Saddlers, leather hobbyists and farm users need round holes in belts, straps, canvas and rubber, often one at a time and away from a bench. We want a hand-held rotary hole punch: a plier with a revolving head of six cutters, so that nothing loose can be lost. The user picks a size, squeezes, and the tool opens again by itself. It lives in damp tack rooms and tool bags, and is handled with sweaty or oily hands.

Belts are up to 30 mm wide and are punched along the middle, from the side. The hardest cut is the largest hole in firm 3 mm leather; allow 850 N at the cutter.

The maker is a hand-tool firm with a press shop. It has no welding line, and no fitters to adjust or match parts at assembly. The tool goes into a carton that the firm already uses, packed as it rests, open.

| Need | Target or limit |
|---|---|
| Hole sizes | 2, 2.5, 3, 3.5, 4 and 4.5 mm, within 0.1 mm |
| Opening at the cutter | at least 12 mm |
| Hole centre from the strap's edge | up to 15 mm |
| Hand force for the hardest cut, palm centred 110 mm from the pivot | at most 360 N |
| Opening force at the handle ends, through the whole stroke | 3 to 10 N |
| Torque to change size, oiled or dry | at most 0.4 N·m |
| Handles pulled apart at their ends | 150 N without damage |
| Carton, inside | 230 × 110 × 25 mm |
| Mass | at most 350 g |
| Volume | 100,000 a year |
| Works cost | at most EUR 4.50 |

---

**What the hand and the leather ask**

The worst cut puts 850 N on one cutter. With the edge 52.8 mm from the pivot and the palm at 110 mm, the hand must give 850 × 52.8 / 110 = 408 N. Both forces push a lever the same way, so the pivot carries 850 + 408 ≈ 1,260 N.

The second case is misuse. A 150 N pull, 138 mm out on the handle, puts 150 × 138 / 24 ≈ 860 N on an opening stop 24 mm from the pivot.

**Reach against leverage**

The hand must also close the return spring. With 30 degrees of preload, this takes up to 6.2 × 150 / 110 ≈ 8 N, so the hand gives 416 N, pivot friction aside.

A jaw radius of (360 − 8) × 110 / 850 = 45.6 mm would meet the hand force. With the same joint and throat, though, the reach falls from about 16.7 mm to about 9.5 mm, and a 30 mm belt can't be punched along its middle. I keep the reach.

Moving the palm out to 130 mm might also do it, with 850 × 52.8 / 130 + 8 ≈ 353 N, if the pivot's friction, still to be worked out, takes under 7 N, but handles 20 mm longer make the tool about 237 mm long, too long for the carton. The hand force is therefore missed, knowingly. The buyer must say whether 416 N at 110 mm will do, or whether a longer carton may be used, so that handles 20 mm longer can bring the palm to 130 mm. The spring pushes less at the ends of such handles, 3.4 × 150 / 170 = 3.0 N, and then needs about 4 degrees more preload than with the present ones. The model below doesn't have such handles, and its release waits for the buyer's answer.

A 15 degree stroke opens the jaws 2 × 52.8 × sin 7.5° = 13.8 mm at the anvil's centre. It leaves 13.2 mm at the nearest lip of the largest tube. The open handles stay inside the carton's 110 mm.

**Main choices**

| Question | Chosen | Alternative | Why it loses |
|---|---|---|---|
| Levers | Channels pressed from 2 mm strip | Solid forgings | Two solid handles of 14.5 × 10 × 130 mm weigh about 296 g; hub, jaws and arms then pass 350 g |
| Lever steel | Painted C45 | Bare stainless strip | Dearer strip in the two largest pieces, against the cost aim |
| Joint | One lever passes between stepped plates of the other | Outer lever 19.1 mm wide throughout | No steps to crack, but more steel and two unlike handles |
| Turret bearing | Collars on the hub, open bore | Central pin | The pin stands where the slugs must leave |
| Turret stop | One-way pawl with a square front | Detent sloped 35° both ways | A 290 N drag lifts it with 290 / tan 35° ≈ 410 N before friction; the leaf gives about 10 N |

**Turret and slugs**

Six tubes stand radially in a hub 27.5 mm across, with every edge 27 mm from its centre. Each tube is pressed in until its conical shoulder seats, so nobody has to set its height. The 6.03 h6 shank in a 6 H7 seat always has at least 0.009 mm of interference, which keeps the tube in when work is pulled off it.

The bore is the hole size for the last 3 mm, then widens by 0.3 mm. Slugs push each other into the hub's 13 mm bore and fall out at the sides.

The sizes differ by only half a millimetre, too little to tell by eye. Each is therefore stamped on the hub's upper face, in numerals 2.4 mm high, and shows through a window in the upper cheek while its tube is at work.

The hub's 16 mm collars turn in 16.2 mm holes in the cheeks. Their bearing pressure is 850 / (2 × 16 × 2) ≈ 13 MPa. Flared ends, 17.8 mm across, keep the cheeks from spreading.

**Landing square on brass**

The anvil's seat is angled so that its face is square to the tube at cut-through. The edge landing on the brass is the closing stop, and brass marks before a hardened edge does. The head is 9 mm across, against 4.6 mm for the largest edge.

The tube stands 10 degrees off the anvil's travel, so thick work drags the turret sideways. I estimate up to 290 N at the pawl, to be tested. The pawl's square front takes it, and its heel bears on the end of a window in the cheek. The engaged flank is 0.98 × 0.8 = 0.79 mm², which gives about 370 MPa.

**A joint that can't pinch**

The inner lever is 14.5 mm wide and the outer plates stand 15.1 mm apart. A conical shoulder on the pivot rivet holds that distance while its end is rolled over. At the shoulder's small end the shear stress is 630 / 28.3 ≈ 22 MPa.

The plates step outward by 2.3 mm on each side. These steps, where they meet the slot, carry the lever's highest stress, so they are rounded. I estimate about 670 MPa, to be tested. Standard quenched and tempered C45 yields from 490 MPa, so the levers must be harder than that, and their hardness is still to be set.

**Opening, and stopping there**

A torsion spring of 2 mm wire sits round the rivet with a leg in each handle. Coil and legs act as about 137 mm of wire: 206,000 × 0.785 / 137 ≈ 1,180 N·mm per radian, or 20.6 N·mm per degree. With 30 degrees of preload it gives 30 × 20.6 / 150 = 4.1 N at the handle ends when open, and 6.2 N when closed.

A lug on the lower plate meets the head of a stop rivet. The rivet's shank bends at 860 × 1.3 / 5.82 ≈ 190 MPa.

**Pieces and how they are made**

| Piece | Material | Process and what it asks |
|---|---|---|
| Two levers | C45, painted | Blank, press, pierce, harden; one thickness, rounded bends, holes pierced in line after forming |
| Hub | S355 | Turn, stamp the sizes, mill, drill, ream; ductile for press fits and flares |
| Six tubes | O1 tool steel, blackened | Turn, harden, grind; straight shank with a lead-in |
| Anvil | C260 brass | Cold head; hollow stem |
| Pivot and stop rivets | C10C, zinc plated | Cold head; hollow ends soft enough to roll |
| Return spring | Spring steel wire | Coil, stress relieve, oil |
| Detent leaf | C45 strip, blackened | Stamp and bend soft, then harden; relief slit beside the tab |
| Leaf screw | Bought | ISO 7045 M3×5 |

At 100,000 a year the press tools are shared over enough pieces to suit the levers and the leaf.

**Putting it together without a fitter**

1. Lay the hub in its nest, numerals up and the 2 at the nest's mark, and press in the six tubes, each two seats anticlockwise of its size.
2. Spring the cheeks over the collars, and flare the collars.
3. Place the leaf with its tab in the guide hole, push its heel to the window's end, and drive the screw.
4. Set the anvil in the jaw.
5. Pass the turret lever, handle first, through the slot of the anvil lever.
6. Set the stop rivet.
7. Push in the spring with a fork that winds it and holds its coil on the axis.
8. Pass the pivot rivet through, and roll it to a fixed height.

**How it stands against the brief**

| Target | Verdict |
|---|---|
| Hole sizes | Bores met; cut holes to be tested |
| Opening 12 mm | Met: 13.2 mm at the nearest lip |
| Reach 15 mm | Met: about 16.7 mm with flat work on the anvil |
| Hand force 360 N | **Missed:** 408 N at 110 mm, or 416 N with the return spring; 360 N is enough only from about 130 mm outward, with pivot friction to be tested |
| Opening force 3 to 10 N | Not shown: 4.1 to 6.2 N as fitted. The legs can slide to the crowns of the handle backs, where 24 degrees of preload would leave about 2.6 N when open. The spring has 30, which adds 6 × 20.6 / 150 ≈ 0.8 N and leaves about 3.4 N, for 15% more stress in the wire. Free angles that vary by 3 degrees use up the margin, before the wire's own tolerance counts. The preload must therefore rise, as far as the wire's stress allows, and the force is to be tested over a batch |
| Indexing torque 0.4 N·m | Met on paper oiled, not shown dry: estimated 0.16 N·m oiled, 0.33 to 0.36 dry, too near the limit for a guessed friction. A leaf bent to give 13 N would take up to 0.47 dry; this one gives about 10 N, and 0.47 × 10 / 13 ≈ 0.36 N·m. Its click is weaker; torque and click are to be tested, and the leaf bent less if the dry torque passes 0.4 N·m |
| 150 N pull | To be tested; rivet about 190 MPa, lug root estimated at 450 MPa |
| Carton | Met: about 217 × 103 × 22 mm open; about 226 mm long squeezed shut |
| Mass 350 g | Met: about 290 g |
| Volume | To be tested; the processes are chosen for this output |
| Works cost | Not costed, and a costing against EUR 4.50 must precede release; strip levers, headed rivets and a single bought part serve it |

Paint, zinc, blackening and oil are there for the damp; their life is to be tested. The hub has only oil, and still needs a coating that its fits and flares allow. For sweaty or oily hands the handle backs have rows of dimples 0.2 mm deep, whose grip is to be tried.

Other weak spots:
- The turret turns only one way, so going back one size takes five clicks.
- The estimated pawl pressure is slightly above the hub's 355 MPa yield, so the flank must grow. A tip radius of 0.2 mm instead of 0.4 would give 1.37 × 0.8 = 1.1 mm² and about 265 MPa; the model doesn't have it yet.
- There is no stripper, so the user pulls the work off the tube.
- The anvil's seat is flat over only 4.5 mm of the jaw's width, so the 9 mm head overhangs the rounded corners. Whether the brass bends there under 850 N has to be worked out before release.

design.py (build123d, millimetres) builds the pieces and their assembly, and ends with product, the parts list, where each made piece names the folder of its shop programs. Its other words: bodies: what moves as one, the first standing still; joins: how the copies of a body hold; joints: a tree, each at 0 in the pose drawn; holds_by: the pair that keeps a setting, or hand, or load; flexible: thin and springy; stops: copies that meet at the end of a range; springs: their two ends; order: each copy with the way it comes from, and how far; show: about six seconds of the product at work; stands: false if it is held, hung or bolted down; set: formed after fitting; bends: pressed aside as the other moves; yearly: how many are made in a year; spec: the ratings, loads, sizes and flows of such a product.

FILE: design.py
from math import atan2, copysign, cos, degrees, radians, sin, tan

from build123d import *


# Levers: drawn open, with the pivot at the origin and their middle plane at z = 0
SHEET, WIDTH, SIDE_PLAY = 2, 14.5, 0.3
HALF = WIDTH / 2
WIDE = HALF + SIDE_PLAY + SHEET  # half the width over the joint plates
BACK_R, JAW_R, THROAT_R = 7, 5, 6  # corners of the channel: handles, anvil seat, root of the jaw
STROKE = 15  # degrees from open to cut through
PIVOT_HOLE, PIVOT_TAIL_HOLE = 7, 6
RUNNING_PLAY, RIVET_PLAY = 0.15, 0.1
DIMPLE_D, DIMPLE_DEEP, DIMPLE_PITCH = 1, 0.2, 2.8
DIMPLE_ROWS = (-80, -57, -34, 34, 57, 80)  # degrees from the crown
DIMPLE_FROM, DIMPLE_COUNT = 36, 25  # from the far end of the back

# Turret lever: its back and its trimmed edge, as corners (x, y, radius)
TURRET_BACK = [(-66, 20), (20, 20, 30), (57, 35, 110), (123, 41, 55), (150, 54.5)]
TURRET_EDGE = [(-22, -15, 19), (-8.5, 6, 15), (11, 12, 20), (17, 16.5, 4), (20, 26, 0), (20, 60, 0), (142.5, 60, 0),
               (137, 37, 11), (119, 31, 55), (48.5, 22, 115), (0.5, -19.5, 60), (-30, -30.5, 12), (-35.5, -40, 12),
               (-41, -44, 3), (-44.5, -41, 3)]
ARM, ARM_ANGLE, ARM_DEPTH = 55, 209, 68  # pivot to turret centre; depth of the channel before trimming
CHEEK_R, CHEEK_ARC = 14.5, (85, 273)
SIGHT_R, SIGHT_L, SIGHT_W = 12, 8.5, 4  # window on the hub's face
ARROW_R, ARROW_TIP, ARROW_FEATHERS = 11.7, 175, (211, 217, 223, 229)  # it shows the way that the turret turns
BARB, ARROW_LINE, ARROW_DEEP = 1.6, 0.5, 0.08  # so shallow that it leaves the die

# Anvil lever
JAW_BACK = [(-39, 16, 14), (-26.5, 5.5, 20)]
HANDLE_BACK = [(23, -26.5), (33, -34, 45), (72, -47, 150), (150, -53)]
ANVIL_EDGE = [(-62, 23.5, 0), (-42, 22.5, 80), (-8, 16.5, 60), (9, 10.5, 35), (46, -25, 60), (78, -35, 140),
              (137, -41, 13), (146.5, -60, 0), (8, -60, 0), (18.5, -18, 2.5), (12.5, -14.5, 8), (-7, -10, 12),
              (-16.5, 4, 8), (-30, 0, 0), (-62, 0, 0)]  # the slot ends deep, to leave no sharp lip
JAW_DEPTH, HANDLE_DEPTH = 36, 24  # of the channel before trimming
SEAT_L, NOSE_AHEAD = 7, 0.5
STEP_ANGLE = 35  # the joint plates step outward along lines of this direction
# Sections across the joint: back (along those lines), place (across them), half width, corner radius, depth
JOINT = [(-18.5, 16.5, HALF, THROAT_R, JAW_DEPTH), (-18.5, 11.5, WIDE, THROAT_R, 42), (-19.5, -5, WIDE, BACK_R, 64),
         (-4.5, -20, WIDE, BACK_R, 34), (0.5, -24.5, HALF, BACK_R, HANDLE_DEPTH), (1, -26, HALF, BACK_R, HANDLE_DEPTH)]
BLENDS = {1: 2.5, 3: 2, 4: 1}  # at these sections the steps are rounded, so far to each side: a crease would crack at the slot
LUG_EDGE = [(2.5, 4.5, 3), (2.5, 0, 1.5), (-10, 0, 3)]  # opening stop, from where it meets the stop rivet

# Turret
BORES = (2, 2.5, 3, 3.5, 4, 4.5)
TUBE_PITCH = 360 / len(BORES)
AIM, EDGE_R = 100, 27  # direction of the tube at work, 10 degrees off the anvil's travel; turret centre to cutting edge
FIRST_TUBE = AIM - TUBE_PITCH  # the second tube is at work
END_FLOAT = 0.2
HUB_D, HUB_HALF = 27.5, HALF - SHEET - END_FLOAT
HUB_BORE, MOUTH_D, MOUTH_DEEP = 13, 14.5, 3.5
COLLAR_D, COLLAR_TOP, CHEEK_HOLE = 16, HALF + END_FLOAT, 16.2
RIM_D, RIM_H, LIP_T = 17.8, 1.2, 0.5  # the flared end of a collar
SEAT_D, SEAT_DEEP = 6, 8.2  # countersunk for the conical shoulder of a tube
# Numerals on the hub's upper face: strokes from corner to corner, around the middle of each numeral
NUMERALS = {"2": [(-0.5, 1), (0.5, 1), (0.5, 0), (-0.5, 0), (-0.5, -1), (0.5, -1)],
            "3": [(-0.5, 1), (0.5, 1), (0.5, 0), (-0.5, 0), (0.5, 0), (0.5, -1), (-0.5, -1)],
            "4": [(-0.5, 1), (-0.5, 0), (0.5, 0), (0.5, 1), (0.5, -1)],
            "5": [(0.5, 1), (-0.5, 1), (-0.5, 0), (0.5, 0), (0.5, -1), (-0.5, -1)],
            ".": [(0, -1), (0, -1)]}
NUMERAL_PITCH, NUMERAL_LINE, NUMERAL_DEEP = 1.3, 0.4, 0.2

# Punch tubes
TUBE_L = EDGE_R - HUB_D / 2
SHANK_D, SHANK_L = SEAT_D + 0.03, 6.8  # ground to h6, and pressed into a seat reamed to H7
LEAD_D, LEAD_L = 5.7, 0.6  # the shank's tapered end
FLANGE_D, FLANGE_H, CONE_D = 7.8, 2, 4.6  # a cone's base is CONE_D plus half its bore
TIP_WALL, BEVEL_L, EDGE_LAND = 0.5, 0.6, 0.05
RELIEF, CUTTING_L = 0.3, 3  # the bore widens behind the edge

# Detent: a ratchet. The turret turns with the arrow over the pawl's ramp. The cut drags it the other way,
# against the pawl's square front, and the pawl's heel then bears on the end of its window in the cheek.
# A tab of the leaf slides in a guide hole of the cheek, and keeps the whole pawl on the notch's flank.
PAWL_ANGLE, PAWL_R, PAWL_L, RAMP = 304, 12.5, 3, 35
NOTCH_W, NOTCH_DEEP, NOTCH_FROM = 2.5, 1.8, 11.5
LEAF_T, LEAF_L, LEAF_END = 0.8, 39, 4  # strip; screw to the middle of the notch, and to the leaf's own end
LEAF_PRELOAD = 3  # degrees by which the free leaf is bent further at its crown: 5 N in the notch, 10 N when lifted
LEAF_BEND_R = 2 * LEAF_T  # at the middle of the strip
LEAF_DROP = 2  # from the lever to the middle of the strip, which passes under the hub's flared collar
UPRIGHT = LEAF_BEND_R - LEAF_DROP  # height at which pawl and tab leave their bends
TAB_AT, TAB_Y, TAB_W, TAB_TOP = 27, -8.2, 2, 1.8  # so near the pawl that the screw's play counts for little
TAB_ROOT, TAB_NEAR, TAB_FAR = TAB_AT - LEAF_BEND_R, TAB_Y + TAB_W / 2, TAB_Y - TAB_W / 2
TAB_EDGE = [(TAB_FAR, UPRIGHT, 0), (TAB_NEAR, UPRIGHT, 0), (TAB_NEAR, TAB_TOP, LEAF_T / 2), (TAB_FAR, TAB_TOP, LEAF_T / 2)]
RELIEF_AT, RELIEF_Y = 24, -6  # end and side of the slit beside the tab's bend
FRONT, HEEL = LEAF_L + NOTCH_W / 2, LEAF_L + NOTCH_W / 2 - PAWL_L
APEX = HALF - HUB_HALF + NOTCH_W * tan(radians(RAMP))  # the ramp rests on the notch's edge, and leaves no play
PAWL_EDGE = [(HEEL, UPRIGHT, 0), (HEEL, APEX - PAWL_L * tan(radians(RAMP)), LEAF_T / 2), (FRONT, APEX, LEAF_T / 2),
             (FRONT, UPRIGHT, 0)]
LEAF_LINE = [(-LEAF_END, -LEAF_T / 2), (5, -LEAF_T / 2, LEAF_BEND_R), (13, -LEAF_DROP, LEAF_BEND_R),
             (FRONT, -LEAF_DROP)]  # side view
LEAF_EDGE = [(-LEAF_END, LEAF_END, 3), (5, LEAF_END, 8), (18, 1, 8), (33, 1, 3), (HEEL - 1, -LEAF_BEND_R, 1),
             (FRONT, -LEAF_BEND_R, 0), (FRONT, -4, 0.5), (36.5, -4, 5), (33, RELIEF_Y, 5), (RELIEF_AT, RELIEF_Y, 0.5),
             (RELIEF_AT, TAB_NEAR, 0.5), (TAB_ROOT, TAB_NEAR, 0), (TAB_ROOT, TAB_FAR, 0), (22, TAB_FAR, 2), (19, -5.6, 3),
             (5, -LEAF_END, 8), (-LEAF_END, -LEAF_END, 3)]
WINDOW_L, WINDOW_W, WINDOW_R, HEEL_PLAY = 4, 2.4, 0.5, 0.05
GUIDE_L, GUIDE_W = 3, TAB_W + 0.4  # the tab slides even if the punched hole takes some paint
SCREW_D, SCREW_L, SCREW_HEAD_D, SCREW_HEAD_H = 3, 5, 5.6, 2.4  # ISO 7045 M3x5
LEAF_HOLE = 3.4  # room to push the heel back to the window's end before the screw is tightened

# Anvil and rivets
ANVIL_D, ANVIL_H = 9, 3.5
ANVIL_HOLE = 3.5
STOP_R, STOP_ANGLE = 24, 19  # so far out that the closing plate clears it until 4 degrees past the cut
STOP_HOLE, STOP_HEAD_D, STOP_HEAD_H = 4, 5.5, 2.3
PIVOT_HEAD_D, PIVOT_HEAD_H = 10, 2
SHOULDER_AT, SHOULDER_L = 2 * WIDE - SHEET, 0.8  # the pivot's conical shoulder
ROLL_LAND, ROLL_SHAPE = 0.3, 0.35  # a rolled bead's straight side, and its crown to its width
HOLLOW, FLOOR_SHAPE = 0.3, 0.3  # depth of a rivet's hollow, and of its cone to its bore
# Head diameter, height and edge radius; the shank as (diameter, height); bore; diameter of the rolled end
PIVOT_RIVET = (PIVOT_HEAD_D, PIVOT_HEAD_H, 1.5,
               [(PIVOT_HOLE - RUNNING_PLAY, SHOULDER_AT - SHOULDER_L), (PIVOT_TAIL_HOLE, SHOULDER_AT),
                (PIVOT_TAIL_HOLE - RIVET_PLAY, 2 * WIDE)], 4.2, 8.5)
STOP_RIVET = (STOP_HEAD_D, STOP_HEAD_H, 0.3, [(STOP_HOLE - RIVET_PLAY, SHEET)], 2.2, 5)
ANVIL_RIVET = (ANVIL_D, ANVIL_H, 0.4, [(ANVIL_HOLE - RIVET_PLAY, SHEET)], 1.8, 5)

# Return spring: each leg bears on the inside of a handle's back
WIRE, COIL_R, COIL_PITCH, COILS = 2, 5, 2.1, 3
NEAR_LEG, NEAR_LEG_L = -31, 56.5  # direction, and length
FAR_LEG, FAR_LEG_L = 24, 40
PRELOAD = 30  # degrees by which the free legs stand further apart: 4 N at the handle ends
COIL_WRAP = 360 * COILS + 180 + NEAR_LEG - FAR_LEG
COIL_H = COIL_PITCH * COIL_WRAP / 360
NEAR_TIP = Vector(NEAR_LEG_L, -COIL_R, -COIL_H / 2).rotate(Axis.Z, NEAR_LEG)
FAR_TIP = Vector(FAR_LEG_L, COIL_R, COIL_H / 2).rotate(Axis.Z, FAR_LEG)

# Places
MID = WIDE + PIVOT_HEAD_H  # height of the middle plane
UP = Vector(0, 0, MID)
HUB_AT = Vector(ARM, 0).rotate(Axis.Z, ARM_ANGLE)
HUB = Pos(HUB_AT)
SEATS = [Rot(Z=k * TUBE_PITCH) * Pos(HUB_D / 2, 0) * Rot(Y=90) for k in range(len(BORES))]
NOTCHES = [PAWL_ANGLE - FIRST_TUBE + k * TUBE_PITCH for k in range(len(BORES))]
SIGHT = HUB * Rot(Z=AIM - 2 * TUBE_PITCH) * Pos(SIGHT_R, 0) * Rot(Z=90)
LEAF = HUB * Rot(Z=PAWL_ANGLE) * Pos(PAWL_R, LEAF_L) * Rot(Z=-90)
WINDOW = LEAF * Pos(HEEL - HEEL_PLAY + WINDOW_L / 2, 0)
GUIDE = LEAF * Pos(TAB_AT, TAB_Y)
ANVIL = Rot(Z=-STROKE) * HUB * Rot(Z=AIM) * Pos(EDGE_R + ANVIL_H, 0)  # square to the tube when closed
NOSE = ANVIL * Pos(0, NOSE_AHEAD)
STOP = Rot(Z=STOP_ANGLE) * Pos(STOP_R, 0)
LUG = STOP * Pos(0, (STOP_HEAD_D + RIVET_PLAY) / 2)
STEPS = Rot(Z=STEP_ANGLE)
ABOVE, BELOW = (Align.CENTER, Align.CENTER, Align.MIN), (Align.CENTER, Align.CENTER, Align.MAX)


def polar(length, angle):
    return Vector(length, 0).rotate(Axis.Z, angle)


def flat(place):
    return place.position.X, place.position.Y


def rounded(corners):
    """An open line through corners (x, y, radius)."""
    with BuildLine() as line:
        FilletPolyline([c[:2] for c in corners], radius=[c[2] for c in corners[1:-1]])
    return line.wire()


def closed(corners):
    """The face inside such corners."""
    with BuildSketch() as sketch:
        with BuildLine():
            FilletPolyline([c[:2] for c in corners], radius=[c[2] for c in corners], close=True)
        make_face()
    return sketch.sketch


def section(place, half, corner, depth, inset):
    """The filled section of a channel: its back at place, its mouth toward that place's x."""
    with BuildSketch(Plane(place * Rot(X=90))) as sketch:
        with Locations((inset, 0)):
            Rectangle(depth - inset, 2 * (half - inset), align=(Align.MIN, Align.CENTER))
        fillet(sketch.vertices().group_by(Axis.X)[0], corner - inset)
    return sketch.sketch.face()


def first_section(back, side, depth, inset):
    """The section at the start of a handle's back; side is 1 if its mouth lies to the left."""
    (x0, y0), (x1, y1, _) = back[:2]
    return section(Pos(x0, y0) * Rot(Z=degrees(atan2(y1 - y0, x1 - x0)) + 90 * side), HALF, BACK_R, depth, inset)


def turret_form(inset=0):
    """The turret lever's channel, filled and untrimmed: its outside, or with an inset of one sheet its inside."""
    with BuildPart() as form:
        sweep(first_section(TURRET_BACK, -1, ARM_DEPTH, inset), rounded(TURRET_BACK))
    return form.part


def between(a, b, share):
    return [u + (v - u) * share for u, v in zip(a, b)]


def joint_sections(k, inset):
    """The joint's k-th section, or the three that round a step off there."""
    corner = JOINT[k]
    rows = [corner]
    if k in BLENDS:
        start, end = (between(corner, row, BLENDS[k] / abs(row[1] - corner[1])) for row in (JOINT[k - 1], JOINT[k + 1]))
        rows = [start, between(corner, between(start, end, 0.5), 0.5), end]
    return [section(STEPS * Pos(back, across), *sizes, inset) for back, across, *sizes in rows]


def anvil_form(inset=0):
    """The anvil lever's channel, likewise: nose, seat, jaw, stepped joint and handle."""
    seat_end, jaw_end = ANVIL * Pos(0, -SEAT_L), STEPS * Pos(JOINT[0][:2])
    nose, seat = (section(place, HALF, JAW_R, JAW_DEPTH, inset) for place in (NOSE, seat_end))
    handle = first_section(HANDLE_BACK, 1, HANDLE_DEPTH, inset)
    joint = [joint_sections(k, inset) for k in range(len(JOINT))] + [[handle]]
    with BuildPart() as form:
        revolve(nose.split(Plane.XY), Axis(NOSE.position, polar(-1, AIM - STROKE)), 180)
        loft([nose, seat])
        sweep([seat, *joint[0]], rounded([flat(seat_end), *JAW_BACK, flat(jaw_end)]), multisection=True)
        for before, after in zip(joint, joint[1:]):
            loft([before[-1], after[0]])
            if len(after) > 1:
                loft(after)
        sweep(handle, rounded(HANDLE_BACK))
    return form.part


def dimples(corners, side):
    """Balls that leave the grip dimples in a handle's back."""
    back = rounded(corners)
    ball_r = (DIMPLE_D**2 / 4 + DIMPLE_DEEP**2) / (2 * DIMPLE_DEEP)
    ball = Rot(Y=90) * Solid.make_sphere(ball_r)
    lift = BACK_R + ball_r - DIMPLE_DEEP
    balls = []
    for k in range(DIMPLE_COUNT):
        at = 1 - (DIMPLE_FROM + k * DIMPLE_PITCH) / back.length
        crown, inward = back @ at, (back % at).rotate(Axis.Z, 90 * side)
        for row in map(radians, DIMPLE_ROWS):
            height = copysign(HALF - BACK_R, row) + lift * sin(row)
            balls.append(Pos(crown + inward * (BACK_R - lift * cos(row)) + (0, 0, height)) * ball)
    return balls


def arrow():
    """The stamp that leaves the arrow in the upper cheek."""
    with BuildPart() as stamp:
        with BuildSketch(Plane.XY.offset(HALF)):
            SlotArc(CenterArc(HUB_AT, ARROW_R, ARROW_TIP, ARROW_FEATHERS[-1] - ARROW_TIP), ARROW_LINE)
            with Locations([HUB * Rot(Z=angle) * Pos(ARROW_R, 0) for angle in (ARROW_TIP, *ARROW_FEATHERS)]):
                Polygon((0, -ARROW_LINE), (BARB, BARB - ARROW_LINE), (BARB, BARB), (0, 0), (-BARB, BARB),
                        (-BARB, BARB - ARROW_LINE), align=None)
        extrude(amount=ARROW_DEEP, both=True)
    return stamp.part


def turret_outline():
    top, bottom = (HUB_AT + polar(CHEEK_R, angle) for angle in CHEEK_ARC)
    with BuildSketch() as outline:
        with BuildLine():
            add(rounded([tuple(top), *TURRET_EDGE, tuple(bottom)]))
            ThreePointArc(top, HUB_AT - (CHEEK_R, 0), bottom)
        make_face()
    return outline.sketch


def make_turret_lever():
    with BuildPart() as lever:
        add(turret_form())
        add(turret_form(SHEET), mode=Mode.SUBTRACT)
        extrude(turret_outline(), WIDTH, both=True, mode=Mode.INTERSECT)
        add([*dimples(TURRET_BACK, -1), arrow()], mode=Mode.SUBTRACT)
        with BuildSketch():
            Circle(PIVOT_HOLE / 2)
            with Locations(HUB):
                Circle(CHEEK_HOLE / 2)
        extrude(amount=WIDTH, both=True, mode=Mode.SUBTRACT)
        with BuildSketch():
            with Locations(SIGHT):
                SlotOverall(SIGHT_L, SIGHT_W)
        extrude(amount=WIDTH, mode=Mode.SUBTRACT)
        with BuildSketch():
            with Locations(WINDOW):
                RectangleRounded(WINDOW_L, WINDOW_W, WINDOW_R)
            with Locations(GUIDE):
                RectangleRounded(GUIDE_L, GUIDE_W, WINDOW_R)
            with Locations(LEAF):
                Circle(SCREW_D / 2)
            with Locations(STOP):
                Circle(STOP_HOLE / 2)
        extrude(amount=-WIDTH, mode=Mode.SUBTRACT)
    return lever.part


def lower_outline():
    """The lower plate's outline: the stop lug stands in place of one corner."""
    lug = [(*flat(LUG * Pos(x, y)), radius) for x, y, radius in LUG_EDGE]
    return closed(ANVIL_EDGE[:3] + lug + ANVIL_EDGE[4:])


def make_anvil_lever():
    with BuildPart() as trim:
        extrude(closed(ANVIL_EDGE), 2 * WIDE, dir=(0, 0, 1))
        extrude(lower_outline(), 2 * WIDE, dir=(0, 0, -1))
    with BuildPart() as lever:
        add(anvil_form())
        add(anvil_form(SHEET), mode=Mode.SUBTRACT)
        add(trim.part, mode=Mode.INTERSECT)
        add(dimples(HANDLE_BACK, 1), mode=Mode.SUBTRACT)
        Cylinder(PIVOT_TAIL_HOLE / 2, 2 * WIDE, mode=Mode.SUBTRACT)
        Cylinder(PIVOT_HOLE / 2, WIDE, align=BELOW, mode=Mode.SUBTRACT)
        with Locations(ANVIL * Rot(Y=90)):
            Cylinder(ANVIL_HOLE / 2, 3 * SHEET, mode=Mode.SUBTRACT)
    return lever.part


def numeral_strokes():
    """The strokes of the sizes on the hub, as (place, length, width).
    Each size stands two seats from its tube, and so under the window while that tube is at work."""
    strokes = []
    for k, bore in enumerate(BORES):
        size = f"{bore:g}"
        mark = Rot(Z=(k - 2) * TUBE_PITCH) * Pos(SIGHT_R, 0) * Rot(Z=90)
        for n, numeral in enumerate(size):
            across = (n - (len(size) - 1) / 2) * NUMERAL_PITCH
            corners = NUMERALS[numeral]
            for (x0, y0), (x1, y1) in zip(corners, corners[1:]):
                strokes.append((mark * Pos(across + (x0 + x1) / 2, (y0 + y1) / 2),
                                abs(x1 - x0) + NUMERAL_LINE, abs(y1 - y0) + NUMERAL_LINE))
    return strokes


def make_hub():
    """Its collars run in the cheeks, and their flared ends keep the cheeks from spreading."""
    rim_top = COLLAR_TOP + RIM_H
    with BuildPart() as hub:
        with BuildSketch(Plane.XZ):
            add(closed([(HUB_BORE / 2, 0, 0), (HUB_D / 2, 0, 0), (HUB_D / 2, HUB_HALF, 0), (COLLAR_D / 2, HUB_HALF, 0),
                        (COLLAR_D / 2, COLLAR_TOP, 0), (RIM_D / 2, rim_top - LIP_T, 0), (RIM_D / 2 - LIP_T, rim_top, LIP_T),
                        (MOUTH_D / 2, COLLAR_TOP + LIP_T, LIP_T), (MOUTH_D / 2, COLLAR_TOP, 0),
                        (HUB_BORE / 2, COLLAR_TOP - MOUTH_DEEP, 0)]))
        revolve(axis=Axis.Z)
        mirror(about=Plane.XY)
        with BuildSketch(Plane.XY.offset(-HUB_HALF)):
            with Locations([Rot(Z=angle) for angle in NOTCHES]):
                SlotCenterPoint((HUB_D / 2, 0), (NOTCH_FROM, 0), NOTCH_W)
        extrude(amount=NOTCH_DEEP, mode=Mode.SUBTRACT)
        with BuildSketch(Plane.XY.offset(HUB_HALF)):
            for place, length, width in numeral_strokes():
                with Locations(place):
                    Rectangle(length, width)
        extrude(amount=-NUMERAL_DEEP, mode=Mode.SUBTRACT)
        with Locations(SEATS):
            CounterSinkHole(SEAT_D / 2, FLANGE_D / 2, SEAT_DEEP, 90)
    return hub.part


def rolled_end(z, bore, roll_d):
    """The bead of a tube's end, rolled outward over a face at z."""
    with BuildPart() as bead:
        with BuildSketch(Plane.XZ):
            with BuildLine():
                sides = Polyline((roll_d / 2, z + ROLL_LAND), (roll_d / 2, z), (bore / 2, z), (bore / 2, z + ROLL_LAND))
                SagittaArc(sides @ 1, sides @ 0, (roll_d - bore) / 2 * ROLL_SHAPE)
            make_face()
        revolve(axis=Axis.Z)
    return bead.part

def make_tube(bore):
    """The conical shoulder ends at z = 0, the edge lies above it."""
    shank_r, edge_r = SHANK_D / 2, bore / 2
    with BuildPart() as tube:
        with BuildSketch(Plane.XZ):
            Polygon((0, -SHANK_L), (LEAD_D / 2, -SHANK_L), (shank_r, LEAD_L - SHANK_L), (shank_r, shank_r - FLANGE_D / 2),
                    (FLANGE_D / 2, 0), (FLANGE_D / 2, FLANGE_H), ((CONE_D + edge_r) / 2, FLANGE_H),
                    (edge_r + TIP_WALL, TUBE_L - BEVEL_L), (edge_r + EDGE_LAND, TUBE_L), (0, TUBE_L), align=None)
            Polygon((0, -SHANK_L), (edge_r + RELIEF / 2, -SHANK_L), (edge_r + RELIEF / 2, TUBE_L - CUTTING_L - RELIEF / 3),
                    (edge_r, TUBE_L - CUTTING_L), (edge_r, TUBE_L), (0, TUBE_L), align=None, mode=Mode.SUBTRACT)
        revolve(axis=Axis.Z)
    return tube.part


def hollow_rivet(head_d, head_h, edge_r, shank, bore, roll_d):
    """A rivet as set: the head below z = 0, then its shank, then the hollow end rolled over."""
    grip = shank[-1][1]
    with BuildPart() as rivet:
        Cylinder(head_d / 2, head_h, align=BELOW)
        fillet(rivet.edges().sort_by(Axis.Z)[0], edge_r)
        with BuildSketch(Plane.XZ):
            Polygon((0, 0), (shank[0][0] / 2, 0), *((d / 2, z) for d, z in shank), (bore / 2, grip),
                    (bore / 2, grip - HOLLOW), (0, grip - HOLLOW - bore * FLOOR_SHAPE), align=None)
        revolve(axis=Axis.Z)
        add(rolled_end(grip, bore, roll_d))
    return rivet.part


def make_pivot_rivet():
    """Its tapered tail and conical shoulder lead it through walls and coil. The upper plate seats on that shoulder,
    and the tail is rolled to a fixed height, so that the joint plates don't pinch the turret lever."""
    return hollow_rivet(*PIVOT_RIVET)


def make_stop_rivet():
    """Its head stands under the turret lever, where the lug of the anvil lever meets it."""
    return hollow_rivet(*STOP_RIVET)


def make_anvil():
    return hollow_rivet(*ANVIL_RIVET)


def make_detent_leaf():
    """The screw hole lies at the origin, the face that bears on the lever at z = 0;
    the pawl is bent up from one edge, the guide tab from the other."""
    with BuildPart() as leaf:
        with BuildSketch(Plane.YZ.offset(LEAF_LINE[0][0])):
            Rectangle(2 * WIDTH, LEAF_T, align=(Align.CENTER, Align.MAX))
        sweep(path=Rot(X=90) * rounded(LEAF_LINE))
        with BuildSketch():
            add(closed(LEAF_EDGE))
            Circle(LEAF_HOLE / 2, mode=Mode.SUBTRACT)
        extrude(amount=HALF, both=True, mode=Mode.INTERSECT)
        with BuildSketch(Plane.XY.offset(UPRIGHT)):
            with Locations((HEEL + PAWL_L / 2, 0)):
                Rectangle(PAWL_L, LEAF_T)
        revolve(axis=Axis((0, -LEAF_BEND_R, UPRIGHT), (-1, 0, 0)), revolution_arc=90)
        with BuildSketch(Plane.XZ):
            add(closed(PAWL_EDGE))
        extrude(amount=LEAF_T / 2, both=True)
        with BuildSketch(Plane.XY.offset(UPRIGHT)):
            with Locations((TAB_AT, TAB_Y)):
                Rectangle(LEAF_T, TAB_W)
        revolve(axis=Axis((TAB_ROOT, 0, UPRIGHT), (0, 1, 0)), revolution_arc=90)
        with BuildSketch(Plane.YZ.offset(TAB_AT)):
            add(closed(TAB_EDGE))
        extrude(amount=LEAF_T / 2, both=True)
    return leaf.part

def make_leaf_screw():
    with BuildPart() as screw:
        Cylinder(SCREW_HEAD_D / 2, SCREW_HEAD_H, align=ABOVE)
        fillet(screw.edges().sort_by(Axis.Z)[-1], SCREW_HEAD_H / 2)
        with BuildSketch(Plane.XY.offset(SCREW_HEAD_H)):
            Rectangle(SCREW_D, SCREW_D / 5)
            Rectangle(SCREW_D / 5, SCREW_D)
        extrude(amount=-SCREW_HEAD_H / 2, mode=Mode.SUBTRACT)
        Cylinder(SCREW_D / 2, SCREW_L, align=BELOW)
        chamfer(screw.edges().sort_by(Axis.Z)[0], SCREW_D / 10)
    return screw.part


def make_return_spring():
    coil = Rot(Z=NEAR_LEG - 90) * Edge.make_helix(COIL_PITCH, COIL_H, COIL_R, (0, 0, -COIL_H / 2), lefthand=True)
    with BuildPart() as spring:
        with BuildSketch(Plane(coil @ 0, z_dir=coil % 0)):
            Circle(WIRE / 2)
        sweep(path=coil, is_frenet=True)
        near, far = spring.faces().filter_by(GeomType.PLANE).sort_by(Axis.Z)
        extrude(near, NEAR_LEG_L, dir=polar(1, NEAR_LEG))
        extrude(far, FAR_LEG_L, dir=polar(1, FAR_LEG))
    return spring.part


if __name__ == "__main__":
    middle = Pos(UP)
    turret = middle * HUB * Rot(Z=FIRST_TUBE)
    assembly = Compound(children=[
        middle * make_turret_lever(),  # Turret lever-1
        middle * make_anvil_lever(),  # Anvil lever-1
        turret * make_hub(),  # Hub-1
        turret * SEATS[0] * make_tube(BORES[0]),  # Punch tube 2.0-1
        turret * SEATS[1] * make_tube(BORES[1]),  # Punch tube 2.5-1
        turret * SEATS[2] * make_tube(BORES[2]),  # Punch tube 3.0-1
        turret * SEATS[3] * make_tube(BORES[3]),  # Punch tube 3.5-1
        turret * SEATS[4] * make_tube(BORES[4]),  # Punch tube 4.0-1
        turret * SEATS[5] * make_tube(BORES[5]),  # Punch tube 4.5-1
        middle * ANVIL * Rot(Y=90) * make_anvil(),  # Anvil-1
        Pos(Z=MID - WIDE) * make_pivot_rivet(),  # Pivot rivet-1
        Pos(Z=MID - HALF) * STOP * make_stop_rivet(),  # Stop rivet-1
        middle * make_return_spring(),  # Return spring-1
        Pos(Z=MID - HALF) * LEAF * make_detent_leaf(),  # Detent leaf-1
        Pos(Z=MID - HALF - LEAF_T) * LEAF * Rot(X=180) * make_leaf_screw(),  # Leaf screw-1
    ])

TUBES = {f"Punch tube {bore:.1f}": bore for bore in BORES}
product = {
    "name": "Revolving hole punch plier",
    "yearly": 100000,
    "pieces": {
        "Turret lever": {"folder": "turret_lever", "material": "steel C45", "finish": "#26282c paint"},
        "Anvil lever": {"folder": "anvil_lever", "material": "steel C45", "finish": "#26282c paint"},
        "Hub": {"folder": "hub", "material": "structural steel S355", "finish": "steel", "set": True},
        **{name: {"folder": f"tube_{bore * 10:.0f}", "material": "tool steel O1", "finish": "blackened steel"}
           for name, bore in TUBES.items()},
        "Anvil": {"folder": "anvil", "material": "brass C260", "finish": "brass", "set": True},
        "Pivot rivet": {"folder": "pivot_rivet", "material": "cold-heading steel C10C", "finish": "zinc steel", "set": True},
        "Stop rivet": {"folder": "stop_rivet", "material": "cold-heading steel C10C", "finish": "zinc steel", "set": True},
        "Return spring": {"folder": "return_spring", "material": "spring steel", "finish": "blackened steel"},
        "Detent leaf": {"folder": "detent_leaf", "material": "steel C45", "finish": "blackened steel", "flexible": True},
        "Leaf screw": {"bought": f"ISO7045 M{SCREW_D}x{SCREW_L}"},
    },
    "stands": False,
    "bodies": {
        "turret lever": ["Turret lever-1"],
        "anvil lever": ["Anvil lever-1", "Anvil-1", "Pivot rivet-1"],
        "turret": ["Hub-1", *(f"{name}-1" for name in TUBES)],
    },
    "joins": [
        *([f"{name}-1", "Hub-1", "press"] for name in TUBES),
        ["Turret lever-1", "Hub-1", "snap"],  # the cheeks spring over the collars, which then turn in them
        ["Anvil-1", "Anvil lever-1", "stake"],
        ["Pivot rivet-1", "Anvil lever-1", "stake"],
        ["Stop rivet-1", "Turret lever-1", "stake"],
    ],
    "joints": [
        {"name": "squeeze", "type": "hinge", "on": "turret lever", "moves": "anvil lever",
         "at": [0, 0, MID], "axis": [0, 0, 1], "range": [0, STROKE]},
        {"name": "index", "type": "hinge", "on": "turret lever", "moves": "turret",
         "at": HUB_AT + UP, "axis": [0, 0, -1], "holds_by": ["Detent leaf-1", "Hub-1"]},  # one way only
    ],
    "stops": [
        {"joint": "squeeze", "at": 0, "between": ["Anvil lever-1", "Stop rivet-1"]},
        {"joint": "squeeze", "at": STROKE, "between": ["Anvil-1", "Punch tube 2.5-1"]},  # whichever tube is at work
    ],
    "bends": [["Detent leaf-1", "Hub-1"]],
    "springs": [{"copy": "Return spring-1", "from": ["turret lever", FAR_TIP + UP], "to": ["anvil lever", NEAR_TIP + UP]}],
    "order": [
        {"put": ["Turret lever-1"]},
        {"group": "turret", "steps": [
            {"put": ["Hub-1"]},
            *({"put": [f"{name}-1"], "from": polar(1, FIRST_TUBE + k * TUBE_PITCH), "travel": 25} for k, name in enumerate(TUBES))]},
        # The cheeks are sprung apart over the collars; each collar is then flared until the punch seats in the hub's mouth
        {"put": ["@turret"], "from": [-1, 0, 0], "travel": 50},
        {"put": ["Detent leaf-1"], "from": [0, 0, -1], "travel": 15},  # notches and collars are oiled
        {"put": ["Leaf screw-1"], "from": [0, 0, -1], "travel": 15},
        {"group": "jaw", "steps": [
            {"put": ["Anvil lever-1"]},
            {"put": ["Anvil-1"], "from": polar(-1, AIM - STROKE), "travel": 15}]},
        {"put": ["@jaw"], "path": [[25, 18, 0], [45, 14.5, 0], [20, 3, 0], [120, 30, 0]]},
        # It is pressed onto a roll set that fills the open channel and rests on the other wall
        {"put": ["Stop rivet-1"], "from": [0, 0, -1], "travel": 15},
        # A fork pushes it in, which winds its legs up, and holds the coil on the axis until the rivet is through
        {"put": ["Return spring-1"], "from": [1, 0, 0], "travel": 160},
        {"put": ["Pivot rivet-1"], "from": [0, 0, -1], "travel": 30},
    ],
    "show": [
        {"move": {"squeeze": STROKE}, "seconds": 1},
        {"move": {"squeeze": 0}, "seconds": 0.7},
        {"move": {"index": TUBE_PITCH}, "seconds": 0.8},
        {"move": {"squeeze": STROKE}, "seconds": 1},
        {"move": {"squeeze": 0}, "seconds": 0.7},
        {"move": {"index": 3 * TUBE_PITCH}, "seconds": 1.2},
        {"move": {"squeeze": STROKE}, "seconds": 1},
        {"move": {"squeeze": 0}, "seconds": 0.7},
    ],
    "spec": {"size": [220, None, None], "grams": 290, "loads": [
        {"joint": "squeeze", "newtons": 360},
        {"on": "Anvil lever-1", "newtons": 150, "way": [0, -1, 0], "at": [138, -52, MID]},  # pulled open against the stop
    ]},
}
